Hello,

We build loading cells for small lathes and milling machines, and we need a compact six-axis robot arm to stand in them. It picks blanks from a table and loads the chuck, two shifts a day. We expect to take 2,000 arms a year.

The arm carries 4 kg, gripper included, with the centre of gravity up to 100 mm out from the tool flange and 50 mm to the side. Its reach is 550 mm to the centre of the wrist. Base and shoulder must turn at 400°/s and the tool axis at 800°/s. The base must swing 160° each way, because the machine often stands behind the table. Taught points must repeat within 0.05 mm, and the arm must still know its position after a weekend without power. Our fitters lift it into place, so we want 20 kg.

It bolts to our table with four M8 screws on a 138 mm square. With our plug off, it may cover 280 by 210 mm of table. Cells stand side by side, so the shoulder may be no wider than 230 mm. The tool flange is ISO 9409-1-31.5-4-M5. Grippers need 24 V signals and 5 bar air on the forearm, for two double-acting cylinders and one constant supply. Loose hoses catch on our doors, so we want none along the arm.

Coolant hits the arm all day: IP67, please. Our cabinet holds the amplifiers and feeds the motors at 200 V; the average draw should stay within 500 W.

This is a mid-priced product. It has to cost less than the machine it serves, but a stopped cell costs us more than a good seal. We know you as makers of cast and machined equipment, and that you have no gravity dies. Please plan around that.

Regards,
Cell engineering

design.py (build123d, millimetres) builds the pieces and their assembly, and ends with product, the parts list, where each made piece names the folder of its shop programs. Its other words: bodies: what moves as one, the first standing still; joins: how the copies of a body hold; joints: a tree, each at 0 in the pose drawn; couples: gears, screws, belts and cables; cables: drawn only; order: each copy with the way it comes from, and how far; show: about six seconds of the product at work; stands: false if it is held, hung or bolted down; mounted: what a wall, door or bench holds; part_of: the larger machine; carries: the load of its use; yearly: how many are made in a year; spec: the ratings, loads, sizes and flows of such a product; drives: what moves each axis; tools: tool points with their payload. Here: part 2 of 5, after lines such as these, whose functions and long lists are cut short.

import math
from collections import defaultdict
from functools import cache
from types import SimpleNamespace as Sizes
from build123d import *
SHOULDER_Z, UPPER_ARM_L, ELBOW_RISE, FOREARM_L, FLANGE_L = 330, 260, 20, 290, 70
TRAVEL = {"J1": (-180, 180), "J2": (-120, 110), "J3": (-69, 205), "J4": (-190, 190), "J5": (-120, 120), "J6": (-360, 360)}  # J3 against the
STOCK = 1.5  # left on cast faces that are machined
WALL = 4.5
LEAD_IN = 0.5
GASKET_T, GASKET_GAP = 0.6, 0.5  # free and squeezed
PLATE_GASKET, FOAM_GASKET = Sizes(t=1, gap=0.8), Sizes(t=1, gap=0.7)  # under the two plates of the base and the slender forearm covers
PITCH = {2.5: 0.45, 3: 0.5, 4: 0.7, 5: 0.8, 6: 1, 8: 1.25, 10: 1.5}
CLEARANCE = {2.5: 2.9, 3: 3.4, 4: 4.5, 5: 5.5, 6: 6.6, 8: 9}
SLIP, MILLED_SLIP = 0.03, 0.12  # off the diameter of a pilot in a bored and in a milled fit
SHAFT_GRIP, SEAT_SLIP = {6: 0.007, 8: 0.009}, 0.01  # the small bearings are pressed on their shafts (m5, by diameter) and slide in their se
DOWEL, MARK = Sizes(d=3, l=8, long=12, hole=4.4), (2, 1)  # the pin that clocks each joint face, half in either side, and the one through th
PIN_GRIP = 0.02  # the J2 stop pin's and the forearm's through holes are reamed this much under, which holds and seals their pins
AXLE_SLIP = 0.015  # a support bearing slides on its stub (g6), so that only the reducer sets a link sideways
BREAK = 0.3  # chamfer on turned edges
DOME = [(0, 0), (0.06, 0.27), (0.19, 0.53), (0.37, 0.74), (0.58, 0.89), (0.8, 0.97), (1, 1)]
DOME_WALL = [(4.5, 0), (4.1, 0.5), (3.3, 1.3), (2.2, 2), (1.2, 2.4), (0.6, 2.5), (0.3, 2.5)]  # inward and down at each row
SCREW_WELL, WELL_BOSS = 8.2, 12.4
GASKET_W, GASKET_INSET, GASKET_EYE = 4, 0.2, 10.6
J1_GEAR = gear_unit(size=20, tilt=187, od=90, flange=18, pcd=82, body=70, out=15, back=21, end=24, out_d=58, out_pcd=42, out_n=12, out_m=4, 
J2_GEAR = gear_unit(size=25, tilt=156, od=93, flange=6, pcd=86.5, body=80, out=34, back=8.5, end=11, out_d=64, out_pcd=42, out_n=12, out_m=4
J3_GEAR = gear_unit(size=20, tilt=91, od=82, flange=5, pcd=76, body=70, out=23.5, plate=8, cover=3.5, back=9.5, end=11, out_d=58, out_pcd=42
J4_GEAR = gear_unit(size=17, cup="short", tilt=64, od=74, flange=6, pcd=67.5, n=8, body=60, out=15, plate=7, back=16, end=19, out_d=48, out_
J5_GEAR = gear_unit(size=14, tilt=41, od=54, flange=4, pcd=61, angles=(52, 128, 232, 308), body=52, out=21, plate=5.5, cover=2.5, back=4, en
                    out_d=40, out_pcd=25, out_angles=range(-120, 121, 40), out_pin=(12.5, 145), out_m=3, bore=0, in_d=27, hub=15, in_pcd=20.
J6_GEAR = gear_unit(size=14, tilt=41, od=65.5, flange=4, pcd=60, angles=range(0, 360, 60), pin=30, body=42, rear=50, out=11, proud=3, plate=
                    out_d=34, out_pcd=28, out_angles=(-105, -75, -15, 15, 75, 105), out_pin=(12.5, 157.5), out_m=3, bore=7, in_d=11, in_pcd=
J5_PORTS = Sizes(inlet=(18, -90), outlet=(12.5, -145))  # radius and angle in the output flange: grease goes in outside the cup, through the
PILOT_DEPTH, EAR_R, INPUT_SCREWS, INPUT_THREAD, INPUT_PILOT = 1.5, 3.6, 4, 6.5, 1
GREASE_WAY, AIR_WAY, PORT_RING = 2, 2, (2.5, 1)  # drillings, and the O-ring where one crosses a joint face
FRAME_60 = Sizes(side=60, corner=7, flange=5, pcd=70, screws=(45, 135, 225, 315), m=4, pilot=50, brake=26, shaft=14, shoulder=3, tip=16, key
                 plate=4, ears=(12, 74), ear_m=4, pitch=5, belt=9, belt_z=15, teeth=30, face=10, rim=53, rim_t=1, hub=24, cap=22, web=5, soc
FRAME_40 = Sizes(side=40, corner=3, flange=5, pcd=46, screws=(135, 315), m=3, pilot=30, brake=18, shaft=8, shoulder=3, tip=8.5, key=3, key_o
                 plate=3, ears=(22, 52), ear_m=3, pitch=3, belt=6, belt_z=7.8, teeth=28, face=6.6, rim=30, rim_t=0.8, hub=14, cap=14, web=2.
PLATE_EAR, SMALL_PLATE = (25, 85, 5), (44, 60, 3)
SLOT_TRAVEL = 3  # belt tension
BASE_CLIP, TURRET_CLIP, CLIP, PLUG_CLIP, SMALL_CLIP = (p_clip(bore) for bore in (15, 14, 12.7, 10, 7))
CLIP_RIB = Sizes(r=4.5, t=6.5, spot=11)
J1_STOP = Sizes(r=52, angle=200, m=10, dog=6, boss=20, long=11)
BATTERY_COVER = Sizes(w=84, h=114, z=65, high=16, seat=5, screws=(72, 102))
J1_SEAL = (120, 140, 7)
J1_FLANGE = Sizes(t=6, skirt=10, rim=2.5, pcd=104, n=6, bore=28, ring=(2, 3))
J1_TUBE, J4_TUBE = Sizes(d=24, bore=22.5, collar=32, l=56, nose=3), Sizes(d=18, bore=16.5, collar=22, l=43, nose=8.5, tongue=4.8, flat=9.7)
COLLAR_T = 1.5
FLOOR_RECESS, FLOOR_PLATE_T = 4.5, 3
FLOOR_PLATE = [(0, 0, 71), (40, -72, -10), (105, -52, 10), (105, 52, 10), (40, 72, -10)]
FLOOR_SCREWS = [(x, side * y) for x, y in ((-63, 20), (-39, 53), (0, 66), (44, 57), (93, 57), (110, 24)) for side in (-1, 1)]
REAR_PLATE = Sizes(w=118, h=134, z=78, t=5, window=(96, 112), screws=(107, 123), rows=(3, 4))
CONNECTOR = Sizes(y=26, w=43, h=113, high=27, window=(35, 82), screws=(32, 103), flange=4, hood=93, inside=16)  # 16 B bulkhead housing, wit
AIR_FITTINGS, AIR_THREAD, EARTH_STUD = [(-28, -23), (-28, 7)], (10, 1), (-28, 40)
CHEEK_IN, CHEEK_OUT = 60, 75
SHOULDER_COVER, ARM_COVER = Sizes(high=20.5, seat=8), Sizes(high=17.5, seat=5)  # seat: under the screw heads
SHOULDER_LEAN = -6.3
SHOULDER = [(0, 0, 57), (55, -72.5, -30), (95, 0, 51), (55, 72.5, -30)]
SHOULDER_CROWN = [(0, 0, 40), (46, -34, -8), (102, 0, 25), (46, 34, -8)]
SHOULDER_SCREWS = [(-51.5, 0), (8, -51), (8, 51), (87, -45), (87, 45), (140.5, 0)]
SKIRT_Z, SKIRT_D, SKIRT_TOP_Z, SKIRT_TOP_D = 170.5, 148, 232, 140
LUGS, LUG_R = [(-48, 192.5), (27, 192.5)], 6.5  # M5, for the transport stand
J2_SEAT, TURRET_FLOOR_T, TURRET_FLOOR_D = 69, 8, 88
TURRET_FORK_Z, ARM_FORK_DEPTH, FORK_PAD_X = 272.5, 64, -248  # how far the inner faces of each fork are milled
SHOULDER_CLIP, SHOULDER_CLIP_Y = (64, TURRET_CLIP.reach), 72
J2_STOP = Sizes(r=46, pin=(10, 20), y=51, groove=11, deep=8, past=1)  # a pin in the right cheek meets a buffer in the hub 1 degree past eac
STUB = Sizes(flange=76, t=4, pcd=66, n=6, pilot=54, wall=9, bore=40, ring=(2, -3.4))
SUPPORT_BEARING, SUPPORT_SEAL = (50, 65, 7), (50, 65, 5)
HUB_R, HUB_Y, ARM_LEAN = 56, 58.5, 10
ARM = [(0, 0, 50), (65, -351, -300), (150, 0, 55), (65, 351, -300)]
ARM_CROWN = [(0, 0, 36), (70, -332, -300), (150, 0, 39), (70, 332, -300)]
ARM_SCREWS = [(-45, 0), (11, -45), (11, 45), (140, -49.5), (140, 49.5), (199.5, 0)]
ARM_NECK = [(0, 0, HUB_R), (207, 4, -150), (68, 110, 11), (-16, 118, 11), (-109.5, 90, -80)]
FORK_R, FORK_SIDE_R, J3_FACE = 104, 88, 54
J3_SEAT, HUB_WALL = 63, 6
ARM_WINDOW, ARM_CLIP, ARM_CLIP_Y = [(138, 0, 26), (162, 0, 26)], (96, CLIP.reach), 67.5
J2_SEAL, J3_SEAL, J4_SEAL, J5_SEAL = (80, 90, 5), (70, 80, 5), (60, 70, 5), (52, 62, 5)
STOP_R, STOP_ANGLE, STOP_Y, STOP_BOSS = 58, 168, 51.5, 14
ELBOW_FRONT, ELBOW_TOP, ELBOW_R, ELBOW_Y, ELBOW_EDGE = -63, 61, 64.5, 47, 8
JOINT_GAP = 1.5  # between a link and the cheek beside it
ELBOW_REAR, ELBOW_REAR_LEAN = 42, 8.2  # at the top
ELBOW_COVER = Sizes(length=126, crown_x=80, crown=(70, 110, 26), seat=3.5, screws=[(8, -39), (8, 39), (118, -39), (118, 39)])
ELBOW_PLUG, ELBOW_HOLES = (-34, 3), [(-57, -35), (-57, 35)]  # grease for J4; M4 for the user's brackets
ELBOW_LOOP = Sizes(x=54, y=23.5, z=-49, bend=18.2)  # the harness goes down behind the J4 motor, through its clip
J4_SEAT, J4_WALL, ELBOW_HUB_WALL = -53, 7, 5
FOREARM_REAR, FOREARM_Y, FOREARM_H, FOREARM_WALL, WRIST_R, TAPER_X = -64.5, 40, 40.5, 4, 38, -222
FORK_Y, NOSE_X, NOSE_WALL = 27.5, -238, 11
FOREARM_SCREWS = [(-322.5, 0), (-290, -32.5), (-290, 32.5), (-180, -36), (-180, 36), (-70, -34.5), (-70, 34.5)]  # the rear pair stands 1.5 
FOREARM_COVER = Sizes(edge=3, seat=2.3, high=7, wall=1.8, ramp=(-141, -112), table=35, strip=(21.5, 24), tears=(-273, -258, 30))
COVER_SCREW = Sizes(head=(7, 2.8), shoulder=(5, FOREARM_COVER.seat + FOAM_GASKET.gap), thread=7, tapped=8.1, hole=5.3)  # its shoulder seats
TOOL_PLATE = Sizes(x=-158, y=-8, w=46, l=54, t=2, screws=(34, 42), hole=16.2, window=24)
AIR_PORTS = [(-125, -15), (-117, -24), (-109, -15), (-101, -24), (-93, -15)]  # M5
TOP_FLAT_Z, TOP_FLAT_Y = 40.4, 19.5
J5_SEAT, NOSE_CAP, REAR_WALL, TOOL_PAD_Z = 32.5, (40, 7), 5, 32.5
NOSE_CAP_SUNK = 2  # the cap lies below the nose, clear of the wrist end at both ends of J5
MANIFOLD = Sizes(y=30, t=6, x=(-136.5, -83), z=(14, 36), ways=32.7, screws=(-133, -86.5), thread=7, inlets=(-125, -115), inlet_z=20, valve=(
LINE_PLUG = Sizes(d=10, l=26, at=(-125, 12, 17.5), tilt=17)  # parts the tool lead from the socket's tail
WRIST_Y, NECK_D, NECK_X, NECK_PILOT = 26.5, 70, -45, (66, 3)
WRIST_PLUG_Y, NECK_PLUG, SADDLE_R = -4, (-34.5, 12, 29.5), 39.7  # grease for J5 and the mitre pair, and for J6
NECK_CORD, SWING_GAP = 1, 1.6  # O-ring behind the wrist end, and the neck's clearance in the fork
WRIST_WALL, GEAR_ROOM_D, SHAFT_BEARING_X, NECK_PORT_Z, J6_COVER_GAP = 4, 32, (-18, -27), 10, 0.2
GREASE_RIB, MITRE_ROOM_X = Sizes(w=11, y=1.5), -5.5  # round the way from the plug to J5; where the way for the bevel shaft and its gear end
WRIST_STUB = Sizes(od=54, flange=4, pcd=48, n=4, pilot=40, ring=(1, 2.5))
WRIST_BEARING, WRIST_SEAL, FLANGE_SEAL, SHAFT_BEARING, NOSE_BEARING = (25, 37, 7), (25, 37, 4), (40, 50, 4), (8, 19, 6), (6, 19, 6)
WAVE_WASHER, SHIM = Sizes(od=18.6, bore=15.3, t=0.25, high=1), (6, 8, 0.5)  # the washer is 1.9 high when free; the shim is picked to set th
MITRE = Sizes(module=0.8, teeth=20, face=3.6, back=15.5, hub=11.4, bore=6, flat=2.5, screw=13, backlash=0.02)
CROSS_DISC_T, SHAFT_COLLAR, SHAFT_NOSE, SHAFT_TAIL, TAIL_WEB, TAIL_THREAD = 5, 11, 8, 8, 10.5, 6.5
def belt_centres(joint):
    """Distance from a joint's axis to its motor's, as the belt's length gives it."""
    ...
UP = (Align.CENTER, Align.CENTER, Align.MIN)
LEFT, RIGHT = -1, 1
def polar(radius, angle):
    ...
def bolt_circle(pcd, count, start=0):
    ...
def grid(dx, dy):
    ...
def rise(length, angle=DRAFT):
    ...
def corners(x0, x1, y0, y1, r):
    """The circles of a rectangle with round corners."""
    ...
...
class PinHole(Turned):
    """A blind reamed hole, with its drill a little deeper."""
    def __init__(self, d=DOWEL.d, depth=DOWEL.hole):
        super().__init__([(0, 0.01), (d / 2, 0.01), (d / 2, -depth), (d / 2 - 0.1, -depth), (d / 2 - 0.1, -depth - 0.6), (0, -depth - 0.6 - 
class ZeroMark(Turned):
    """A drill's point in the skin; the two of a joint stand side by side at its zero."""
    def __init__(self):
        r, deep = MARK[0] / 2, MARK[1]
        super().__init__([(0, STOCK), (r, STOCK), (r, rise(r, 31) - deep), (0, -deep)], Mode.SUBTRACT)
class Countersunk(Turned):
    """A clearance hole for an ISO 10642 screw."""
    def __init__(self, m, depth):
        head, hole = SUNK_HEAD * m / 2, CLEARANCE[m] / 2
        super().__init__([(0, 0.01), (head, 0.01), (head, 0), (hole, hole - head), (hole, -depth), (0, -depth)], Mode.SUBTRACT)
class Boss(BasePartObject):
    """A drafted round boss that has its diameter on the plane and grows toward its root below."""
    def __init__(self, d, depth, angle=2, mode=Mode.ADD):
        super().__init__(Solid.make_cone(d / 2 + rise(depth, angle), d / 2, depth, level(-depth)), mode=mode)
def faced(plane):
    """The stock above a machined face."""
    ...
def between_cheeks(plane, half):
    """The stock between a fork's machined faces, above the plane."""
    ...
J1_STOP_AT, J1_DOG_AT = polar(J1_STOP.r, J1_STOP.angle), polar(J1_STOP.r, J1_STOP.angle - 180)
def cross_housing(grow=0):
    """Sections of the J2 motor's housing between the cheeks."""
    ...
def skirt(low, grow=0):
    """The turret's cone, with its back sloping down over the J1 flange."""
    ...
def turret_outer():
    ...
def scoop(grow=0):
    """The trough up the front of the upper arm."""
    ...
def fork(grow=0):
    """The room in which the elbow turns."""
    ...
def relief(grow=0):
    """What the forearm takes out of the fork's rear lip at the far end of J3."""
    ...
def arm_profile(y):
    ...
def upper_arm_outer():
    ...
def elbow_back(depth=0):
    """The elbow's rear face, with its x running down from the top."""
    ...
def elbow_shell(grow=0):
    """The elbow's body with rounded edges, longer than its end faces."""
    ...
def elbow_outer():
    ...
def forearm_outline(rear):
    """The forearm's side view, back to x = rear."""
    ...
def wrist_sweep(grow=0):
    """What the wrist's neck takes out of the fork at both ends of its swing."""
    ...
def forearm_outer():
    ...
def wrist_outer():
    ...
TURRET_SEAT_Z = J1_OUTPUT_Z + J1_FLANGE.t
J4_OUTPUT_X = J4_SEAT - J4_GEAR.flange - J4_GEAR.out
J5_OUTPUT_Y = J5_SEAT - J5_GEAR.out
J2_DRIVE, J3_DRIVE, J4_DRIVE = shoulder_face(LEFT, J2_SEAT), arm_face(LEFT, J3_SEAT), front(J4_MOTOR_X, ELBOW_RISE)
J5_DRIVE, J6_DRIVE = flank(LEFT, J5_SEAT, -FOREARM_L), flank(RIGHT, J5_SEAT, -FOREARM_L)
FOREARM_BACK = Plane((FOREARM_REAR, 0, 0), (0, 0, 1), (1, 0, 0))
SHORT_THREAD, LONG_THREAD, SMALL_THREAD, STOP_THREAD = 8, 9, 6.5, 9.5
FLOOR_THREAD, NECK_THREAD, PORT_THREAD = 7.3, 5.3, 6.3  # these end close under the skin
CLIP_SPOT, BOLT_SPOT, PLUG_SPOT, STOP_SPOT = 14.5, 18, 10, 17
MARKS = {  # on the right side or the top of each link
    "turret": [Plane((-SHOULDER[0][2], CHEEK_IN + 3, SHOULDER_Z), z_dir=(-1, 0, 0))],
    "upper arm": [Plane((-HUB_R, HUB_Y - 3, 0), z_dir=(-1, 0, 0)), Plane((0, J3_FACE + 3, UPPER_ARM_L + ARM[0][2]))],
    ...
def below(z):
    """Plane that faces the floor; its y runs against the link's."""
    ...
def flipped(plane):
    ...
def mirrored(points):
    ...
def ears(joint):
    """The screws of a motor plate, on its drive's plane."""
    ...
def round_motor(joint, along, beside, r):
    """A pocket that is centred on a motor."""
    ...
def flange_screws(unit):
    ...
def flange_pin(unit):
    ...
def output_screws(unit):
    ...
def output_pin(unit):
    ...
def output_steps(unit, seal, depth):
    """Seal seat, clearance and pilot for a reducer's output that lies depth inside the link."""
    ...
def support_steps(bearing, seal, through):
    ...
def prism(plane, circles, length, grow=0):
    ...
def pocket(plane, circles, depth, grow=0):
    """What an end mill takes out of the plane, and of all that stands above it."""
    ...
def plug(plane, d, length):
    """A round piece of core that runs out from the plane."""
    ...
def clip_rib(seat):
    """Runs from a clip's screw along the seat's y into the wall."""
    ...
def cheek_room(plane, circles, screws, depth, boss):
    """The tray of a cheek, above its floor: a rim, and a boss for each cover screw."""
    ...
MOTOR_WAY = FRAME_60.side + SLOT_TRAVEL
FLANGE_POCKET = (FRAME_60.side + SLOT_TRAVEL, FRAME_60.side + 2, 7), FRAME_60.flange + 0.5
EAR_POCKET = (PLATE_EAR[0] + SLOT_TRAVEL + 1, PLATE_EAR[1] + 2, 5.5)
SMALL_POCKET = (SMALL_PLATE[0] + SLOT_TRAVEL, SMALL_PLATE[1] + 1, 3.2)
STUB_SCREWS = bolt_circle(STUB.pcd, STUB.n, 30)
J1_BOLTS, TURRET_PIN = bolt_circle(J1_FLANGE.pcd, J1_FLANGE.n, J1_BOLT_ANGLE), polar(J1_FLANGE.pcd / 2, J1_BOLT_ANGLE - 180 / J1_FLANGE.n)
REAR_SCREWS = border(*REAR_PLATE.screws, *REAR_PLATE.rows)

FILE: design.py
@cache
def turret_room():
    with BuildPart() as room:
        loft(cross_housing(-WALL))
        add(skirt(SKIRT_Z, -WALL - 0.5))
        split(bisect_by=level(TURRET_SEAT_Z + TURRET_FLOOR_T), keep=Keep.TOP)
        for side in (LEFT, RIGHT):
            split(bisect_by=flank(side, CHEEK_IN - 0.5), keep=Keep.BOTTOM)
        add(plug(level(TURRET_SEAT_Z - 3), TURRET_FLOOR_D, TURRET_FLOOR_T + 4))
        add(plug(level(SKIRT_Z - STOCK), J1_SEAL[0] - 2 * STOCK, TURRET_SEAT_Z - SKIRT_Z))
        for side, bore, window in ((LEFT, J2_GEAR.body, MOTOR_WAY - 2 * STOCK), (RIGHT, STUB.pilot, 58)):
            floor = shoulder_face(side, J2_SEAT + STOCK)
            add(cheek_room(shoulder_face(side, CHEEK_OUT), SHOULDER, SHOULDER_SCREWS, CHEEK_OUT - J2_SEAT - STOCK, 9.5))
            add(plug(shoulder_face(side, CHEEK_IN - STOCK), bore - 2 * STOCK, 14))
            add(Solid.make_cylinder(window / 2, 18, Plane(floor.from_local_coords((belt_centres("J2"), 0, -17)), z_dir=floor.z_dir)))
        with Locations(shoulder_face(RIGHT, SHOULDER_CLIP_Y + STOCK)), Locations(SHOULDER_CLIP):
            Boss(11, 5, 3, Mode.SUBTRACT)
    return room.part


@cache
def make_turret():
    with BuildPart() as turret:
        add(turret_outer())
        add(turret_room(), mode=Mode.SUBTRACT)
        add([faced(plane) for plane in (below(SKIRT_Z), flank(LEFT, CHEEK_OUT), flank(RIGHT, CHEEK_OUT))], mode=Mode.SUBTRACT)
        add(between_cheeks(level(TURRET_FORK_Z), CHEEK_IN), mode=Mode.SUBTRACT)
        for side in (LEFT, RIGHT):
            with Locations(shoulder_face(side, CHEEK_OUT)), Locations(*SHOULDER_SCREWS):
                TappedHole(4, LONG_THREAD)
            with Locations(*[Plane((x, side * CHEEK_OUT, z), z_dir=(0, side, 0)) for x, z in LUGS]):
                TappedHole(5, SHORT_THREAD)
        # seat on the J1 flange
        with Locations(below(SKIRT_Z)):
            Seat((J1_SEAL[0], TURRET_SEAT_Z - SKIRT_Z))
        with Locations(below(TURRET_SEAT_Z)), Locations(*mirrored(J1_BOLTS)):
            Drilled(5, TURRET_FLOOR_T + 0.5)
        with Locations(below(TURRET_SEAT_Z)), Locations(*mirrored([TURRET_PIN])):
            PinHole()
        # left cheek: reducer and motor
        add([pocket(J2_DRIVE, round_motor("J2", *EAR_POCKET), 0), pocket(J2_DRIVE, round_motor("J2", *FLANGE_POCKET[0]), FLANGE_POCKET[1])], mode=Mode.SUBTRACT)
        with Locations(J2_DRIVE):
            SpotFace(J2_GEAR.od + 1, CHEEK_OUT - J2_SEAT)
            Seat((J2_GEAR.body, STUB.wall + 0.5))
            with Locations(*flange_screws(J2_GEAR)):
                Drilled(3, STUB.wall + 0.5)
            with Locations(flange_pin(J2_GEAR)):
                PinHole()
            with Locations((belt_centres("J2"), 0)):
                Drilled(MOTOR_WAY, STUB.wall + 2)
            with Locations(*ears("J2")):
                TappedHole(4, SHORT_THREAD)
        # right cheek: stub, stop pin and clip
        with Locations(shoulder_face(RIGHT, J2_SEAT)):
            SpotFace(STUB.flange + 1)
            Seat((STUB.pilot, STUB.wall + 0.5))
            with Locations(*STUB_SCREWS):
                Drilled(4, STUB.wall + 0.5)
        with Locations(shoulder_face(RIGHT, J2_SEAT + STOCK)), Locations((J2_STOP.r, 0)):
            Drilled(J2_STOP.pin[0] - PIN_GRIP, STUB.wall + 2)
        with Locations(shoulder_face(RIGHT, SHOULDER_CLIP_Y)), Locations(SHOULDER_CLIP):
            SpotFace(CLIP_SPOT)
            TappedHole(4, SMALL_THREAD)
        with Locations(*MARKS["turret"]):
            ZeroMark()
    return turret.part


J2_OUTPUT_Y, J3_OUTPUT_Y = J2_SEAT - J2_GEAR.out, J3_SEAT - J3_GEAR.out
SUPPORT_DEPTH = SUPPORT_SEAL[2] + LEAD_IN + SUPPORT_BEARING[2]


STOP_PLAY = math.degrees((J2_STOP.pin[0] + J2_STOP.groove) / 2 / J2_STOP.r) + J2_STOP.past
BUFFER_ANGLES = [90 - SHOULDER_LEAN - end + way * STOP_PLAY for end, way in zip(TRAVEL["J2"][::-1], (-1, 1))]  # on the hub's right face


def hub_bosses(face, output, unit, seal, wall):
    """What a link keeps round its reducer's output and seal, on the left, and round its support bearing, on the right."""
    return [plug(flank(LEFT, output - wall - STOCK), unit.body + 2 + 2 * WALL, 40), plug(flank(LEFT, face - seal[2] - LEAD_IN - WALL), seal[1] + 3.5 * WALL, 20),
            plug(flank(RIGHT, face - SUPPORT_DEPTH - 3), SUPPORT_BEARING[1] + 2 * WALL, 30)]


def hub_cores(face, output, unit):
    """The rough bores through those bosses."""
    return [plug(flank(LEFT, output + STOCK), unit.body - 1, face - output), plug(flank(LEFT, output - 10), 24, 13),
            plug(flank(RIGHT, face - SUPPORT_DEPTH - 5), SUPPORT_BEARING[1] - 6 - 2 * STOCK, SUPPORT_DEPTH + 5 + STOCK)]


@cache
def upper_arm_room():
    inner = HUB_Y - WALL
    with BuildPart() as room:
        loft(across(ARM, inner, -WALL, arm_profile), ruled=True)
        loft(across(ARM_NECK, inner, -WALL), ruled=True)
        add([scoop(WALL), fork(WALL), relief(WALL), *hub_bosses(HUB_Y, J2_OUTPUT_Y, J2_GEAR, J2_SEAL, HUB_WALL)], mode=Mode.SUBTRACT)
        add(plug(flank(RIGHT, HUB_Y - J2_STOP.deep - 3.5), 2 * HUB_R - 3, 20), mode=Mode.SUBTRACT)
        add(hub_cores(HUB_Y, J2_OUTPUT_Y, J2_GEAR))
        for side, bore in ((LEFT, J3_GEAR.body), (RIGHT, STUB.pilot)):
            add(cheek_room(arm_face(side, CHEEK_OUT), ARM, ARM_SCREWS, CHEEK_OUT - J3_SEAT - STOCK, 8.5))
            add(plug(arm_face(side, J3_FACE - STOCK), bore - 2 * STOCK, 14))
        add(plug(Plane(J3_DRIVE.from_local_coords((belt_centres("J3"), 0, -11)), z_dir=(0, -1, 0)), MOTOR_WAY - 2 * STOCK, 14))
        add(prism(arm_face(RIGHT, inner - 2), ARM_WINDOW, 14))
        with Locations(arm_face(RIGHT, ARM_CLIP_Y + STOCK)), Locations(ARM_CLIP):
            Boss(11, 5, 3, Mode.SUBTRACT)
    return room.part


@cache
def make_upper_arm():
    with BuildPart() as arm:
        add(upper_arm_outer())
        add([upper_arm_room(), between_cheeks(level(UPPER_ARM_L - ARM_FORK_DEPTH), J3_FACE)], mode=Mode.SUBTRACT)
        for side in (LEFT, RIGHT):
            add(faced(flank(side, CHEEK_OUT)), mode=Mode.SUBTRACT)
            with Locations(arm_face(side, CHEEK_OUT)), Locations(*ARM_SCREWS):
                TappedHole(4, SHORT_THREAD)
            with Locations(flank(side, HUB_Y)):
                SpotFace(2 * HUB_R + 2)
        # hub: J2 output on the left, support bearing on the right
        with Locations(flank(LEFT, HUB_Y)):
            Seat(*output_steps(J2_GEAR, J2_SEAL, HUB_Y - J2_OUTPUT_Y))
        with Locations(flank(RIGHT, HUB_WALL - J2_OUTPUT_Y)):
            SpotFace(J2_GEAR.out_pcd + 10)
        with Locations(flank(LEFT, J2_OUTPUT_Y)), Locations(*output_screws(J2_GEAR)):
            Drilled(CLEARANCE[4], HUB_WALL)
        with Locations(flank(LEFT, J2_OUTPUT_Y)), Locations(output_pin(J2_GEAR)):
            Drilled(DOWEL.d, HUB_WALL)
        with Locations(flank(RIGHT, HUB_Y)):
            Seat(*support_steps(SUPPORT_BEARING, SUPPORT_SEAL, SUPPORT_DEPTH + 4))
        with BuildSketch(flank(RIGHT, HUB_Y)):
            SlotArc(Edge.make_circle(J2_STOP.r, start_angle=BUFFER_ANGLES[0], end_angle=BUFFER_ANGLES[1]), J2_STOP.groove)
        extrude(amount=-J2_STOP.deep, mode=Mode.SUBTRACT)
        # left cheek: reducer and motor
        add([pocket(J3_DRIVE, round_motor("J3", *EAR_POCKET), 0), pocket(J3_DRIVE, round_motor("J3", *FLANGE_POCKET[0]), FLANGE_POCKET[1])], mode=Mode.SUBTRACT)
        with Locations(J3_DRIVE):
            SpotFace(J3_GEAR.od + 1, CHEEK_OUT - J3_SEAT)
            Seat((J3_GEAR.body, STUB.wall + 0.5))
            with Locations(*flange_screws(J3_GEAR)):
                Drilled(3, STUB.wall + 0.5)
            with Locations(flange_pin(J3_GEAR)):
                PinHole()
            with Locations((belt_centres("J3"), 0)):
                Drilled(MOTOR_WAY, STUB.wall + 2)
            with Locations(*ears("J3")):
                TappedHole(4, SHORT_THREAD)
        # right cheek: stub and clip
        with Locations(arm_face(RIGHT, J3_SEAT)):
            SpotFace(STUB.flange + 1)
            Seat((STUB.pilot, STUB.wall + 0.5))
            with Locations(*STUB_SCREWS):
                Drilled(4, STUB.wall + 0.5)
        with Locations(arm_face(RIGHT, ARM_CLIP_Y)), Locations(ARM_CLIP):
            SpotFace(CLIP_SPOT)
            TappedHole(4, LONG_THREAD)
        with Locations(*MARKS["upper arm"]):
            ZeroMark()
    return arm.part


ELBOW_FACE = J3_FACE - JOINT_GAP
J4_PAD, J4_PAD_POCKET = flipped(J4_DRIVE.offset(FRAME_40.plate)), round_motor("J4", SMALL_PLATE[0], SMALL_POCKET[1] + 3, 10.2)
J4_PILOT = (J4_GEAR.body, J4_GEAR.back - J4_GEAR.flange + 0.5)
J4_PORT = -math.sqrt((J4_GEAR.pcd / 2) ** 2 - ELBOW_PLUG[1] ** 2), -ELBOW_PLUG[1]  # grease goes from the plug through the seat into the reducer's flange
LOOP_SEAT = Plane((ELBOW_LOOP.x - CLIP.rise, ELBOW_LOOP.y + CLIP.reach, ELBOW_LOOP.z / 2), (0, 0, -1), (1, 0, 0))  # on the clip's screw


@cache
def elbow_room():
    with BuildPart() as room:
        add(elbow_shell(-WALL))
        split(bisect_by=front(J4_SEAT + J4_WALL), keep=Keep.BOTTOM)
        split(bisect_by=elbow_back(-2 * STOCK), keep=Keep.BOTTOM)
        add(hub_bosses(ELBOW_FACE, J3_OUTPUT_Y, J3_GEAR, J3_SEAL, ELBOW_HUB_WALL), mode=Mode.SUBTRACT)
        with Locations(elbow_back(14)), Locations(*[(x + math.copysign(1.5, x - 60), y * 1.04) for x, y in ELBOW_COVER.screws]):
            Cylinder(7, 20, align=UP, mode=Mode.SUBTRACT)
        add(prism(level(ELBOW_TOP - 12.5), [(J4_SEAT, ELBOW_PLUG[1], 5), (*ELBOW_PLUG, 5.5)], 12), mode=Mode.SUBTRACT)  # rib round the grease way
        add(clip_rib(LOOP_SEAT), mode=Mode.SUBTRACT)
        for side in (-1, 1):  # pads of the J4 motor plate
            y0, y1 = sorted((side * (FRAME_40.ears[1] / 2 - 4.5), side * ELBOW_Y))
            add(prism(J4_PAD.offset(STOCK), corners(belt_centres("J4") - 16, belt_centres("J4") + 16, y0, y1, 3), -20), mode=Mode.SUBTRACT)
        add(hub_cores(ELBOW_FACE, J3_OUTPUT_Y, J3_GEAR))
        add(plug(front(J4_SEAT + J4_WALL + 1, ELBOW_RISE), J4_GEAR.body - 2 * STOCK, J4_WALL + 3))
        add(plug(front(J4_SEAT - STOCK, ELBOW_RISE), J4_GEAR.od - 2, J4_SEAT - ELBOW_FRONT + 1))
    return room.part


@cache
def make_elbow():
    with BuildPart() as elbow:
        add(elbow_outer())
        add(elbow_room(), mode=Mode.SUBTRACT)
        add([faced(plane) for plane in (front(ELBOW_FRONT), elbow_back(), flank(LEFT, ELBOW_FACE), flank(RIGHT, ELBOW_FACE))], mode=Mode.SUBTRACT)
        # J3 output on the left, support bearing on the right
        with Locations(flank(LEFT, ELBOW_FACE)):
            Seat(*output_steps(J3_GEAR, J3_SEAL, ELBOW_FACE - J3_OUTPUT_Y))
        with Locations(flank(RIGHT, ELBOW_HUB_WALL - J3_OUTPUT_Y)):
            SpotFace(J3_GEAR.out_pcd + 10)
        with Locations(flank(LEFT, J3_OUTPUT_Y)), Locations(*output_screws(J3_GEAR)):
            Drilled(CLEARANCE[4], ELBOW_HUB_WALL)
        with Locations(flank(LEFT, J3_OUTPUT_Y)), Locations(output_pin(J3_GEAR)):
            Drilled(DOWEL.d, ELBOW_HUB_WALL)
        with Locations(flank(RIGHT, ELBOW_FACE)):
            Seat(*support_steps(SUPPORT_BEARING, SUPPORT_SEAL, SUPPORT_DEPTH + 4))
        with Locations(profile(-STOP_Y)), Locations(polar(STOP_R, STOP_ANGLE)):
            SpotFace(STOP_SPOT)
            TappedHole(6, STOP_THREAD)
        # J4 reducer in front, its motor behind
        with Locations(front(ELBOW_FRONT, ELBOW_RISE)):
            Seat((J4_GEAR.od + 1, J4_SEAT - ELBOW_FRONT))
        with Locations(front(J4_SEAT, ELBOW_RISE)):
            Seat(J4_PILOT)
            with Locations(*flange_screws(J4_GEAR)):
                Drilled(3, J4_WALL + 0.5)
            with Locations(flange_pin(J4_GEAR)):
                PinHole()
            with Locations(J4_PORT):
                Drilled(GREASE_WAY, ELBOW_PLUG[0] - J4_SEAT)
        add(pocket(J4_PAD, J4_PAD_POCKET, 0), mode=Mode.SUBTRACT)
        with Locations(J4_PAD), Locations(*ears("J4")):
            TappedHole(3, SMALL_THREAD)
        with Locations(elbow_back()), Locations(*ELBOW_COVER.screws):
            TappedHole(4, SHORT_THREAD)
        with Locations(LOOP_SEAT):
            SpotFace(CLIP_RIB.spot)
            Drilled(4, CLIP_RIB.t + 0.5)
        with Locations(level(ELBOW_TOP)):
            with Locations(ELBOW_PLUG):
                SpotFace(PLUG_SPOT)
                TappedHole(5, PORT_THREAD)
            with Locations(*ELBOW_HOLES):
                TappedHole(4, SHORT_THREAD)
        with Locations(*MARKS["elbow"]):
            ZeroMark()
    return elbow.part


WRIST_TRAY = [(-FOREARM_L, 0, 27.5), (-FOREARM_L + 27, -26, -5), (NOSE_X + 22, -17, 4), (NOSE_X + 22, 17, 4), (-FOREARM_L + 27, 26, -5)]
J5_EARS = [(*point, EAR_R) for point in [flange_pin(J5_GEAR), *flange_screws(J5_GEAR)]]
J5_FLANGE, WRIST_STUB_SCREWS = J5_EARS[:3] + [(0, 0, J5_GEAR.od / 2)] + J5_EARS[3:], bolt_circle(WRIST_STUB.pcd, WRIST_STUB.n)
REAR_WALL_X = J4_OUTPUT_X - REAR_WALL
TOOL_SCREWS = [(TOOL_PLATE.x + x, TOOL_PLATE.y + y) for x, y in grid(*TOOL_PLATE.screws)]
MANIFOLD_FACE = flank(LEFT, MANIFOLD.y)
MANIFOLD_FLAT = corners(MANIFOLD.x[0] - 2, MANIFOLD.x[1] + 1, MANIFOLD.valve_z - 5, MANIFOLD.z[1] + 0.4, 3.2)
AIR_MOUTHS, MANIFOLD_SCREWS = [(x, MANIFOLD.ways) for x, _ in AIR_PORTS], [(x, MANIFOLD.ways) for x in MANIFOLD.screws]
AIR_INLETS = [(x, MANIFOLD.inlet_z) for x in MANIFOLD.inlets]
SCREW_FLAT, SCREW_FLAT_DEPTH = corners(REAR_WALL_X - 14.4, REAR_WALL_X, -27, 27, 7.1), FOREARM_Y + 20  # under the heads of the J4 screws
FOREARM_STEPS = [*output_steps(J4_GEAR, J4_SEAL, FOREARM_REAR - J4_OUTPUT_X), (J4_TUBE.d + 1, 15)]
J4_OUTPUT = FOREARM_BACK.offset(J4_OUTPUT_X - FOREARM_REAR)
COLLAR_POCKET = corners(-J4_TUBE.collar / 2, J4_TUBE.flat, -J4_TUBE.collar / 2, J4_TUBE.collar / 2, 3.1)  # turns the guide tube by the flat on its collar
LINE_PLUG_AT = Plane(LINE_PLUG.at, (0, 1, 0), Vector(-1, 0, 0).rotate(Axis.Y, LINE_PLUG.tilt))
PLUG_SEAT = Plane(LINE_PLUG_AT.from_local_coords((-PLUG_CLIP.rise, -PLUG_CLIP.reach)), LINE_PLUG_AT.z_dir, (0, 1, 0))
NOSE_STEPS = [(NOSE_CAP[0], NOSE_CAP_SUNK + NOSE_CAP[1]), (NOSE_CAP[0] - 3, NOSE_WALL + 0.5)]

@cache
def forearm_room():
    half = FOREARM_Y + STOCK
    with BuildPart() as room:
        loft([profile(y) * outline(forearm_outline(FOREARM_REAR), rise(FOREARM_Y - abs(y)) - FOREARM_WALL) for y in (-half, 0, half)], ruled=True)
        split(bisect_by=front(NOSE_X + NOSE_WALL), keep=Keep.BOTTOM)
        split(bisect_by=front(REAR_WALL_X - STOCK), keep=Keep.TOP)
        add(wrist_sweep(FOREARM_WALL), mode=Mode.SUBTRACT)
        add(prism(level(TOOL_PAD_Z), corners(TOOL_PLATE.x - 23, TOOL_PLATE.x + 21, -FOREARM_Y + 6, 19, 4), 10), mode=Mode.SUBTRACT)
        add(prism(level(MANIFOLD.valve_z + 1), corners(MANIFOLD.x[0] - 1, REAR_WALL_X + 3, -MANIFOLD.y - STOCK, -9, 2), 10), mode=Mode.SUBTRACT)  # pad round the air ways
        add(clip_rib(PLUG_SEAT), mode=Mode.SUBTRACT)
        for side, drive, joint, pilot in ((LEFT, J5_DRIVE, "J5", J5_GEAR.body), (RIGHT, J6_DRIVE, "J6", WRIST_STUB.pilot)):
            with Locations(flank(side, half + 1)), Locations(*FOREARM_SCREWS[3:5]):
                Boss(9, 15, 1, Mode.SUBTRACT)
            for y0, y1 in ((-FOREARM_H, 3.5 - FRAME_40.ears[1] / 2), (FRAME_40.ears[1] / 2 - 3.5, FOREARM_H)):  # pads of the motor plate
                add(prism(drive.offset(STOCK), corners(belt_centres(joint) - 15.5, belt_centres(joint) + 15.5, y0, y1, 3), -10), mode=Mode.SUBTRACT)
            add(prism(flank(side, J5_SEAT + STOCK), WRIST_TRAY, half - J5_SEAT - STOCK))
            add(plug(flank(side, FORK_Y - STOCK, -FOREARM_L), pilot - 2 * STOCK, 10))
        add(plug(front(NOSE_X + NOSE_WALL + 1), NOSE_CAP[0] - 6, NOSE_WALL + 1))
    return room.part


@cache
def make_forearm():
    with BuildPart() as arm:
        add(forearm_outer())
        add([forearm_room(), between_cheeks(front(FORK_PAD_X), FORK_Y)], mode=Mode.SUBTRACT)
        add([faced(plane) for plane in (FOREARM_BACK, flank(LEFT, FOREARM_Y), flank(RIGHT, FOREARM_Y))], mode=Mode.SUBTRACT)
        add(pocket(J5_DRIVE, J5_FLANGE, 0, 0.5), mode=Mode.SUBTRACT)
        with Locations(J5_DRIVE), Locations(flange_pin(J5_GEAR)):
            Drilled(DOWEL.d - PIN_GRIP, J5_SEAT - FORK_Y + 0.5)
        for side, drive, joint, pilot, holes in ((LEFT, J5_DRIVE, "J5", J5_GEAR.body, flange_screws(J5_GEAR)), (RIGHT, J6_DRIVE, "J6", WRIST_STUB.pilot, WRIST_STUB_SCREWS)):
            add(pocket(drive, round_motor(joint, *SMALL_POCKET), 0), mode=Mode.SUBTRACT)
            with Locations(flank(side, FOREARM_Y)), Locations(*FOREARM_SCREWS):
                TappedHole(4, COVER_SCREW.tapped)
            with Locations(drive):
                SpotFace(WRIST_STUB.od + 1)
                Seat((pilot, J5_SEAT - FORK_Y + 0.5))
                with Locations(*holes):
                    Drilled(3, J5_SEAT - FORK_Y + 0.5)
                with Locations(*ears(joint)):
                    Drilled(3, 9)
        # J4 output behind; its screws go in through the nose
        with Locations(FOREARM_BACK):
            Seat(*FOREARM_STEPS)
        add(pocket(J4_OUTPUT, COLLAR_POCKET, COLLAR_T + 0.1, 0.1), mode=Mode.SUBTRACT)
        with Locations(J4_OUTPUT), Locations(*output_screws(J4_GEAR)):
            Drilled(CLEARANCE[3], REAR_WALL + 2)
        with Locations(flipped(front(J4_OUTPUT_X))), Locations(output_pin(J4_GEAR)):
            Drilled(DOWEL.d - PIN_GRIP, REAR_WALL + 2)
        add(prism(flank(LEFT, FOREARM_Y), SCREW_FLAT, -SCREW_FLAT_DEPTH), mode=Mode.SUBTRACT)
        with Locations(front(NOSE_X)):
            Seat(*NOSE_STEPS, lead=0)
        # tool connector and air ports
        add(faced(level(TOP_FLAT_Z)).split(flank(RIGHT, TOP_FLAT_Y), Keep.BOTTOM), mode=Mode.SUBTRACT)
        with Locations(level(TOP_FLAT_Z)):
            with Locations((TOOL_PLATE.x, TOOL_PLATE.y)):
                Drilled(TOOL_PLATE.window, 9)
            with Locations(*TOOL_SCREWS):
                Drilled(3, 9)
            with Locations(*AIR_PORTS):
                TappedHole(5, PORT_THREAD)
        with Locations(PLUG_SEAT):
            SpotFace(CLIP_RIB.spot)
            Drilled(4, CLIP_RIB.t + 0.5)
        add(pocket(MANIFOLD_FACE, MANIFOLD_FLAT, 0), mode=Mode.SUBTRACT)
        with Locations(MANIFOLD_FACE):
            with Locations(*MANIFOLD_SCREWS):
                TappedHole(3, MANIFOLD.thread)
            for mouth, (_, y) in zip(AIR_MOUTHS, AIR_PORTS):
                with Locations(mouth):
                    Drilled(AIR_WAY, MANIFOLD.y + y)
        with Locations(*MARKS["forearm"]):
            ZeroMark()
    return arm.part


WRIST_PLUG = Plane((0, WRIST_PLUG_Y, WRIST_R - 0.8))
WRIST_END_SCREWS, WRIST_END_PIN = flange_screws(J6_GEAR), flange_pin(J6_GEAR)
J6_COVER_X = NECK_X - J6_GEAR.flange + J6_GEAR.back + J6_COVER_GAP
NECK_SHOULDER = NECK_PILOT[1] + 0.8 * NECK_CORD
SHAFT_SEAT = SHAFT_BEARING[1] + SEAT_SLIP
WRIST_STEPS = support_steps(WRIST_BEARING, WRIST_SEAL, 0)[:1] + [(GEAR_ROOM_D, WRIST_Y + J5_OUTPUT_Y - WRIST_WALL)]
NECK_STEPS = [(J6_GEAR.rear, J6_COVER_X - NECK_X), (SHAFT_SEAT, SHAFT_BEARING_X[0] + WAVE_WASHER.high - NECK_X), (SHAFT_BEARING[1] - 1.5, MITRE_ROOM_X - NECK_X)]
NECK_WAY = (5 - PITCH[5], NECK_PLUG[2] - NECK_PORT_Z + 2)  # the plug's drill runs on behind the J6 reducer, to the port in its cover
J5_SCREWS, J5_PIN, J5_INLET, J5_OUTLET = mirrored(output_screws(J5_GEAR)), *mirrored([output_pin(J5_GEAR), polar(*J5_PORTS.inlet), polar(*J5_PORTS.outlet)])
PLUG_WAY, CROSS_WAY = (5 - PITCH[5], WRIST_PLUG.origin.Z - J5_PORTS.inlet[0] - 0.2), (GREASE_WAY, J5_OUTPUT_Y + WRIST_PLUG_Y)  # they meet behind the J5 output


@cache
def wrist_room():
    low, high = J5_OUTPUT_Y - WRIST_WALL - STOCK, 13.5
    with BuildPart() as room:
        add(plug(flank(RIGHT, -low), 2 * (WRIST_R - 5.5), low + high))
        split(bisect_by=front(-15), keep=Keep.BOTTOM)
        add(prism(flank(RIGHT, GREASE_RIB.y), corners(-GREASE_RIB.w / 2, GREASE_RIB.w / 2, -WRIST_R, STOCK - GEAR_ROOM_D / 2, 2), -WRIST_Y), mode=Mode.SUBTRACT)
        add(plug(flank(RIGHT, high - 1), GEAR_ROOM_D - 2 * STOCK - 1, WRIST_Y + STOCK - high + 1))
    return room.part


def wrist_dish():
    """The hollow that the pattern leaves for the J5 reducer."""
    return Solid.make_cone(J5_GEAR.body / 2 - 2, J5_GEAR.body / 2 - 1, WRIST_Y - J5_OUTPUT_Y - STOCK + 1, flank(LEFT, J5_OUTPUT_Y + 2 * STOCK))


@cache
def make_wrist():
    with BuildPart() as wrist:
        add(wrist_outer())
        add([wrist_room(), wrist_dish()], mode=Mode.SUBTRACT)
        add(faced(front(NECK_X)), mode=Mode.SUBTRACT)
        for side in (LEFT, RIGHT):
            with Locations(flank(side, WRIST_Y)):
                SpotFace(2 * SADDLE_R, 12)
        # J5 output on the left, support bearing and gear room on the right
        with Locations(flank(LEFT, WRIST_Y)):
            Seat(*output_steps(J5_GEAR, J5_SEAL, WRIST_Y - J5_OUTPUT_Y))
        with Locations(flank(LEFT, J5_OUTPUT_Y)):
            with Locations(*J5_SCREWS):
                Drilled(CLEARANCE[3], WRIST_WALL + 2)
            with Locations(J5_PIN):
                Drilled(DOWEL.d, WRIST_WALL + 2)
            with Locations(J5_INLET):
                Pointed(*CROSS_WAY)
            with Locations(J5_OUTLET):
                Drilled(GREASE_WAY, WRIST_WALL + 2)
        with Locations(flank(RIGHT, WRIST_Y)):
            Seat(*WRIST_STEPS)
        # neck: pilot of the wrist end, J6 reducer, bevel shaft
        with BuildSketch(front(NECK_X)):
            Circle(NECK_D)
            Circle((NECK_PILOT[0] - MILLED_SLIP) / 2, mode=Mode.SUBTRACT)
        extrude(amount=-NECK_SHOULDER, mode=Mode.SUBTRACT)
        with Locations(front(NECK_X)):
            Seat(*NECK_STEPS)
            with Locations(*WRIST_END_SCREWS):
                TappedHole(3, NECK_THREAD)
            with Locations(WRIST_END_PIN):
                PinHole()
        with Locations(NECK_PLUG):
            SpotFace(PLUG_SPOT, 8)
            TappedHole(5, PORT_THREAD)
            Pointed(*NECK_WAY)
        with Locations(*MARKS["wrist"]):
            ZeroMark()
        with Locations(WRIST_PLUG):
            SpotFace(PLUG_SPOT)
            TappedHole(5, PORT_THREAD)
            Pointed(*PLUG_WAY)
    return wrist.part


# ======== Covers and gaskets: each lies on z = 0 with its outside up


def dome(rim, crown, high, tilt=0, ramp=(), inside=False):
    """The sections of a cover's outside, or of the room under it; the corners in ramp rise more gently."""
    sections = []
    for (share, up), (inward, down) in zip(DOME, DOME_WALL if inside else [(0, 0)] * len(DOME)):
        circles = [blend(*pair, (2 * share + up) / 3 if k in ramp else share) for k, pair in enumerate(zip(rim, crown))]
        sections.append(Pos(0, 0, high * up - down) * Rot(0, tilt * up, 0) * outline(circles, -inward))
    return sections


ELBOW_RIM = corners(0.3, ELBOW_COVER.length - 0.3, -ELBOW_Y, ELBOW_Y, ELBOW_EDGE)
BATTERY_RIM, BATTERY_SCREWS = oblong(BATTERY_COVER.w, BATTERY_COVER.h, 7), grid(*BATTERY_COVER.screws)
DOMES = {
    "shoulder": Sizes(shape=(SHOULDER, SHOULDER_CROWN, SHOULDER_COVER.high, 0), screws=SHOULDER_SCREWS, seat=SHOULDER_COVER.seat, square=False),
    "arm": Sizes(shape=(ARM, ARM_CROWN, ARM_COVER.high, 0), screws=ARM_SCREWS, seat=ARM_COVER.seat, square=False),
    "elbow": Sizes(shape=(ELBOW_RIM, corners(*ELBOW_COVER.crown[:2], -ELBOW_COVER.crown[2], ELBOW_COVER.crown[2], 16), ELBOW_COVER.crown_x - ELBOW_REAR - GASKET_GAP, ELBOW_REAR_LEAN, (0, 3)),
                   screws=ELBOW_COVER.screws, seat=ELBOW_COVER.seat, square=True),
    "battery": Sizes(shape=(BATTERY_RIM, oblong(BATTERY_COVER.w - 26, BATTERY_COVER.h - 30, 7), BATTERY_COVER.high, 0), screws=BATTERY_SCREWS, seat=BATTERY_COVER.seat, square=True),
}
PLUG_BOSS = Sizes(d=10, long=6, recess=11, deep=1)


def screw_wells(screws, seat):
    well = Solid.make_cone(SCREW_WELL / 2, SCREW_WELL / 2 + rise(40, 2), 40)
    well = well.fillet(0.5, [well.edges().sort_by(Axis.Z)[0]])
    return [Pos(x, y, seat) * well for x, y in screws]


def corner_wells(screws, d, z, angle):
    """Wells that run out at the corners of a square cover."""
    middle, wells = sum(map(Vector, screws), Vector()) / len(screws), []
    for x, y in screws:
        spans = [sorted((v - math.copysign(d / 2, v - centre), v + math.copysign(20, v - centre))) for v, centre in zip((x, y), middle)]
        wells.append(Solid.make_loft([face.outer_wire() for face in tapering(corners(*spans[0], *spans[1], d / 2), level(z), 40, angle=angle)], ruled=True))
    return wells


@cache
def dome_outer(name):
    screws, seat = DOMES[name].screws, DOMES[name].seat
    with BuildPart() as outer:
        loft(dome(*DOMES[name].shape))
        add(corner_wells(screws, SCREW_WELL, seat, -2) if DOMES[name].square else screw_wells(screws, seat), mode=Mode.SUBTRACT)
        if name == "shoulder":
            with Locations(Plane((0, 0, SHOULDER_COVER.high - PLUG_BOSS.deep), z_dir=(0, 0, -1))):
                Boss(PLUG_BOSS.recess, 2, 20, Mode.SUBTRACT)
    return outer.part


@cache
def dome_room(name):
    with BuildPart() as room:
        loft(dome(*DOMES[name].shape, inside=True))
        if DOMES[name].square:
            add(corner_wells(DOMES[name].screws, WELL_BOSS, 0, -2), mode=Mode.SUBTRACT)
        else:
            with Locations(below(0)), Locations(*DOMES[name].screws):
                Boss(WELL_BOSS, 40, 2, Mode.SUBTRACT)
        if name == "shoulder":
            with Locations(below(SHOULDER_COVER.high - PLUG_BOSS.long)):
                Boss(PLUG_BOSS.d, PLUG_BOSS.long, 5, Mode.SUBTRACT)
    return room.part


def domed_cover(name):
    with BuildPart() as cover:
        add(dome_outer(name))
        add(dome_room(name), mode=Mode.SUBTRACT)
        with Locations(level(DOMES[name].seat)), Locations(*DOMES[name].screws):
            Drilled(CLEARANCE[4], DOMES[name].seat)
        if name == "shoulder":
            with Locations(level(SHOULDER_COVER.high)):
                Drilled(5, PLUG_BOSS.long)
    return cover.part


@cache
def make_shoulder_cover():
    return domed_cover("shoulder")


@cache
def make_arm_cover():
    return domed_cover("arm")


@cache
def make_elbow_cover():
    return domed_cover("elbow")


@cache
def make_battery_cover():
    return domed_cover("battery")


FOREARM_RIM = forearm_outline(FOREARM_REAR)


STRIP_FLANK = [(1, 0), (0.75, 0.2), (0.5, 0.55), (0.25, 0.88), (0, 1)]  # share of its foot, share of its height


def belt_strip(z, grow, end):
    """A section of the raised strip over a wrist belt."""
    nose, half = (size + grow for size in FOREARM_COVER.strip)
    return level(z) * outline([(-FOREARM_L, 0, nose), (end - 5, 5 - half, 5), (end - 5, half - 5, 5)])


def cover_table(z, start, half, short):
    """A section of the cover's rear end, which is raised over its whole width."""
    return level(z) * outline(corners(start, FOREARM_REAR - short, -half, half, 4))


@cache
def forearm_cover_outer():
    c = FOREARM_COVER
    with BuildPart() as outer:
        loft(tapering(FOREARM_RIM, level(0), c.edge, angle=15), ruled=True)
        loft([belt_strip(c.edge + (c.high - c.edge) * up, 6.5 * out - 1, c.ramp[1] + 10) for out, up in STRIP_FLANK])
        loft([cover_table(c.edge, c.ramp[0], FOREARM_H - 1, 1), cover_table(c.high, c.ramp[1], c.table, 2)], ruled=True)
        for side in (-1, 1):
            x0, x1, y = c.tears
            loft(tapering([(x0, side * y, 4.5), (x1, side * y, 2)], level(c.edge), 1.8, angle=35), ruled=True)
            with Locations(below(c.edge + 1.2)), Locations((x0 + 2, -side * y)):
                Boss(1.6, 1, 30, Mode.SUBTRACT)
        add(screw_wells(FOREARM_SCREWS, c.seat), mode=Mode.SUBTRACT)
    return outer.part


def forearm_cover_room():
    c = FOREARM_COVER
    with BuildPart() as room:
        loft([belt_strip(0, 2, FOREARM_REAR - 5), belt_strip(c.high - c.wall, -0.5, FOREARM_REAR - 6)], ruled=True)
        loft([cover_table(0, c.ramp[0] + 5, c.table, 12), cover_table(c.high - c.wall, c.ramp[1] + 1, c.table - 2, 13)], ruled=True)
    return room.part


@cache
def make_forearm_cover():
    with BuildPart() as cover:
        add(forearm_cover_outer())
        add(forearm_cover_room(), mode=Mode.SUBTRACT)
        with Locations(level(FOREARM_COVER.seat)), Locations(*FOREARM_SCREWS):
            Drilled(COVER_SCREW.hole, FOREARM_COVER.seat)
    return cover.part


def gasket(rim, screws, window=None, hole=CLEARANCE[4], t=GASKET_T):
    """A band inside a rim, with an eye at each screw."""
    with BuildSketch() as opening:
        add(outline(window) if window else outline(rim, -GASKET_INSET - GASKET_W))
        with Locations(*screws):
            Circle(GASKET_EYE / 2, mode=Mode.SUBTRACT)
    with BuildPart() as seal:
        with BuildSketch():
            add(outline(rim, -GASKET_INSET))
            add(opening.sketch.faces().sort_by(SortBy.AREA)[-1], mode=Mode.SUBTRACT)
            with Locations(*screws):
                Circle(hole / 2, mode=Mode.SUBTRACT)
        extrude(amount=t)
    return seal.part


REAR_RIM = oblong(REAR_PLATE.w, REAR_PLATE.h, 5.5)
TOOL_RIM = oblong(TOOL_PLATE.w, TOOL_PLATE.l, 5)


@cache
def make_shoulder_gasket():
    return gasket(SHOULDER, SHOULDER_SCREWS)


@cache
def make_arm_gasket():
    return gasket(ARM, ARM_SCREWS)


def make_elbow_gasket():
    return gasket(ELBOW_RIM, ELBOW_COVER.screws)


@cache
def make_forearm_gasket():
    return gasket(FOREARM_RIM, FOREARM_SCREWS, hole=COVER_SCREW.hole, t=FOAM_GASKET.t)


def make_battery_gasket():
    return gasket(BATTERY_RIM, BATTERY_SCREWS)


def make_floor_gasket():
    return gasket(FLOOR_PLATE, FLOOR_SCREWS, [(x, y, r - 8.5) for x, y, r in FLOOR_PLATE], t=PLATE_GASKET.t)


def make_rear_gasket():
    return gasket(REAR_RIM, REAR_SCREWS, oblong(*REAR_PLATE.window, 8), t=PLATE_GASKET.t)


def make_tool_gasket():
    return gasket(TOOL_RIM, grid(*TOOL_PLATE.screws), oblong(TOOL_PLATE.window + 2, TOOL_PLATE.window + 2, 10), CLEARANCE[3])


# ======== Laser-cut plates

CONNECTOR_SCREWS = [(CONNECTOR.y + x, y) for x, y in grid(*CONNECTOR.screws)]


def make_floor_plate():
    with BuildPart() as plate:
        extrude(outline(FLOOR_PLATE), FLOOR_PLATE_T)
        with Locations(level(FLOOR_PLATE_T)), Locations(*FLOOR_SCREWS):
            Countersunk(4, FLOOR_PLATE_T)
    return plate.part


def make_rear_plate():
    with BuildPart() as plate:
        with BuildSketch():
            add(outline(REAR_RIM))
            with Locations((CONNECTOR.y, 0)):
                RectangleRounded(*CONNECTOR.window, 2, mode=Mode.SUBTRACT)
        extrude(amount=REAR_PLATE.t)
        with Locations(*REAR_SCREWS):
            Hole(CLEARANCE[4] / 2)
        with Locations(*CONNECTOR_SCREWS, EARTH_STUD):
            Hole(4 / 2)
        with Locations(*AIR_FITTINGS):
            Hole(AIR_THREAD[0] / 2)
    return plate.part


def make_tool_plate():
    with BuildPart() as plate:
        extrude(outline(TOOL_RIM), TOOL_PLATE.t)
        Hole(TOOL_PLATE.hole / 2)
        with GridLocations(*TOOL_PLATE.screws, 2, 2):
            Hole(CLEARANCE[3] / 2)
    return plate.part


def motor_screws(frame):
    return [polar(frame.pcd / 2, angle) for angle in frame.screws]


def motor_plate(frame):
    """Carries a motor; its slots tension the belt."""
    with BuildPart() as plate:
        with BuildSketch():
            if frame is FRAME_60:
                RectangleRounded(frame.side, frame.side, frame.corner)
                RectangleRounded(*PLATE_EAR)
                fillet([v for v in vertices() if abs(v.X) == PLATE_EAR[0] / 2 and abs(abs(v.Y) - frame.side / 2) < 0.01], 2)
            else:
                RectangleRounded(*SMALL_PLATE)
            Circle(frame.pilot / 2 + 0.1, mode=Mode.SUBTRACT)
            with GridLocations(*frame.ears, 2, 2):
                SlotCenterToCenter(SLOT_TRAVEL, CLEARANCE[frame.ear_m], mode=Mode.SUBTRACT)
        extrude(amount=frame.plate)
        with Locations(level(frame.plate)), Locations(*motor_screws(frame)):
            if frame is FRAME_60:
                Drilled(CLEARANCE[frame.m], frame.plate)
            else:
                Countersunk(frame.m, frame.plate)
    return plate.part


@cache
def make_large_motor_plate():
    return motor_plate(FRAME_60)


@cache
def make_small_motor_plate():
    return motor_plate(FRAME_40)


# ======== Turned pieces: a half section of (radius, z, chamfer) corners, then the holes

J1_FLANGE_SECTION = [  # z = 0 on the reducer's output
    (J1_FLANGE.bore / 2, J1_FLANGE.t, 1.5), (J1_FLANGE.bore / 2, COLLAR_T), (J1_TUBE.collar / 2 + 0.1, COLLAR_T), (J1_TUBE.collar / 2 + 0.1, 0, BREAK),
    (J1_GEAR.out_d / 2, 0), (J1_GEAR.out_d / 2, -PILOT_DEPTH, BREAK), (J1_SEAL[0] / 2 - J1_FLANGE.rim, -PILOT_DEPTH), (J1_SEAL[0] / 2 - J1_FLANGE.rim, -J1_FLANGE.skirt, BREAK),
    ((J1_SEAL[0] - MILLED_SLIP) / 2, -J1_FLANGE.skirt, 1), ((J1_SEAL[0] - MILLED_SLIP) / 2, J1_FLANGE.t, 1)]


def make_j1_flange():
    with BuildPart() as flange:
        Turned(J1_FLANGE_SECTION)
        RingGroove(J1_SEAL[0], *J1_FLANGE.ring)
        with Locations(*output_screws(J1_GEAR)):
            Hole(CLEARANCE[4] / 2)
        with Locations(*J1_BOLTS):
            Hole(CLEARANCE[5] / 2)
        with Locations(output_pin(J1_GEAR), TURRET_PIN):
            Hole(DOWEL.d / 2)
        with Locations(J1_DOG_AT):
            Hole(J1_STOP.dog / 2)
    return flange.part


STUB_SHOULDER, STUB_END = -STUB.wall, -STUB.wall - JOINT_GAP - SUPPORT_DEPTH
STUB_SECTION = [  # z = 0 on its seat in the cheek
    (STUB.bore / 2, STUB.t, 3), (STUB.bore / 2, STUB_END, 1.5), ((SUPPORT_BEARING[0] - AXLE_SLIP) / 2, STUB_END, LEAD_IN), ((SUPPORT_BEARING[0] - AXLE_SLIP) / 2, STUB_SHOULDER),
    ((STUB.pilot - SLIP) / 2, STUB_SHOULDER, LEAD_IN), ((STUB.pilot - SLIP) / 2, 0), (STUB.flange / 2, 0, BREAK), (STUB.flange / 2, STUB.t, BREAK)]


@cache
def make_stub():
    """Hollow axle of the right cheek at J2 and J3; the harness runs through it."""
    with BuildPart() as stub:
        Turned(STUB_SECTION)
        RingGroove(STUB.pilot, *STUB.ring)
        with Locations(*STUB_SCREWS):
            Hole(CLEARANCE[4] / 2)
    return stub.part


# The wrist stub and the cross shaft in it have z = 0 on the J6 axis
WRIST_BEARING_Y = WRIST_Y - WRIST_STEPS[0][1]
WRIST_STUB_RING, WRIST_STUB_TOP = (WRIST_STUB.ring[0], J5_SEAT - WRIST_STUB.ring[1]), J5_SEAT + WRIST_STUB.flange
CROSS_END, GEAR_SHOULDER = J5_SEAT + J5_GEAR.end, MITRE.back + SHIM[2]
CROSS_BEARINGS = GEAR_SHOULDER, CROSS_END - CROSS_DISC_T - 0.5 - SHAFT_BEARING[2]
STUB_LAND = CROSS_BEARINGS[0] + NOSE_BEARING[2], CROSS_BEARINGS[1] - WAVE_WASHER.high  # between the inner bearing and the wave washer of the outer one
WRIST_STUB_SECTION = [
    (J5_GEAR.in_d / 2 + 0.5, WRIST_STUB_TOP, BREAK), (J5_GEAR.in_d / 2 + 0.5, CROSS_BEARINGS[1] + SHAFT_BEARING[2]),
    (SHAFT_SEAT / 2, CROSS_BEARINGS[1] + SHAFT_BEARING[2], BREAK), (SHAFT_SEAT / 2, STUB_LAND[1]), (SHAFT_BEARING[1] / 2 - 1.5, STUB_LAND[1]),
    (SHAFT_BEARING[1] / 2 - 1.5, STUB_LAND[0]), (SHAFT_SEAT / 2, STUB_LAND[0]), (SHAFT_SEAT / 2, WRIST_BEARING_Y, BREAK),
    ((WRIST_BEARING[0] - AXLE_SLIP) / 2, WRIST_BEARING_Y, LEAD_IN), ((WRIST_BEARING[0] - AXLE_SLIP) / 2, FORK_Y), ((WRIST_STUB.pilot - SLIP) / 2, FORK_Y, LEAD_IN), ((WRIST_STUB.pilot - SLIP) / 2, J5_SEAT),
    (WRIST_STUB.od / 2, J5_SEAT, BREAK), (WRIST_STUB.od / 2, WRIST_STUB_TOP, BREAK)]

def make_wrist_stub():
    with BuildPart() as stub:
        Turned(WRIST_STUB_SECTION)
        RingGroove(WRIST_STUB.pilot, *WRIST_STUB_RING)
        with Locations(*WRIST_STUB_SCREWS):
            Hole(CLEARANCE[3] / 2)
    return stub.part


def input_screws(unit):
    return bolt_circle(unit.in_pcd, INPUT_SCREWS, 45)


GEAR_SEAT_R, NOSE_Z = (MITRE.bore - AXLE_SLIP) / 2, MITRE.back - SHAFT_NOSE
SHAFT_R, NOSE_R = ((d + SHAFT_GRIP[d]) / 2 for d, *_ in (SHAFT_BEARING, NOSE_BEARING))
SHAFT_NOSE_SECTION = [(0, NOSE_Z), (GEAR_SEAT_R, NOSE_Z, BREAK), (GEAR_SEAT_R, GEAR_SHOULDER)]
CROSS_SHAFT_SECTION = SHAFT_NOSE_SECTION + [
    (NOSE_R, GEAR_SHOULDER), (NOSE_R, STUB_LAND[0]), (SHAFT_R, STUB_LAND[0], BREAK),
    (SHAFT_R, CROSS_BEARINGS[1] + SHAFT_BEARING[2]), (SHAFT_COLLAR / 2, CROSS_BEARINGS[1] + SHAFT_BEARING[2]), (SHAFT_COLLAR / 2, CROSS_END - CROSS_DISC_T),
    ((J5_GEAR.in_d - SLIP) / 2, CROSS_END - CROSS_DISC_T, BREAK), ((J5_GEAR.in_d - SLIP) / 2, CROSS_END, BREAK), (0, CROSS_END)]
TAIL_Z = SHAFT_BEARING[2] - SHAFT_BEARING_X[1]
BEVEL_END = TAIL_Z + SHAFT_TAIL
BEVEL_SHAFT_SECTION = SHAFT_NOSE_SECTION + [
    (SHAFT_R, GEAR_SHOULDER, BREAK), (SHAFT_R, SHAFT_BEARING[2] - SHAFT_BEARING_X[0]), (SHAFT_COLLAR / 2, SHAFT_BEARING[2] - SHAFT_BEARING_X[0], BREAK), (SHAFT_COLLAR / 2, -SHAFT_BEARING_X[1], BREAK),
    (SHAFT_R, -SHAFT_BEARING_X[1]), (SHAFT_R, TAIL_Z - 0.3, BREAK), (GEAR_SEAT_R, TAIL_Z - 0.3), (GEAR_SEAT_R, BEVEL_END, BREAK), (0, BEVEL_END)]
NOSE_FLAT, TAIL_FLAT = (NOSE_Z, MITRE.back - 0.5), (TAIL_Z, BEVEL_END)


def shaft_flat(low, high):
    return Solid.make_box(2, MITRE.bore, high - low, Plane((MITRE.flat, -MITRE.bore / 2, low)))


def make_cross_shaft():
    """Takes the J6 drive from the right belt along the J5 axis to the mitre pair."""
    with BuildPart() as shaft:
        Turned(CROSS_SHAFT_SECTION)
        add(shaft_flat(*NOSE_FLAT), mode=Mode.SUBTRACT)
        with Locations(level(CROSS_END)), Locations(*input_screws(J5_GEAR)):
            Drilled(3, CROSS_DISC_T)
    return shaft.part


def make_bevel_shaft():
    """Runs from the mitre pair into the J6 reducer, whose wave generator an end screw clamps to it; z = 0 on the J5 axis."""
    with BuildPart() as shaft:
        Turned(BEVEL_SHAFT_SECTION)
        add([shaft_flat(*NOSE_FLAT), shaft_flat(*TAIL_FLAT)], mode=Mode.SUBTRACT)
        with Locations(level(BEVEL_END)):
            TappedHole(3, TAIL_THREAD)
    return shaft.part
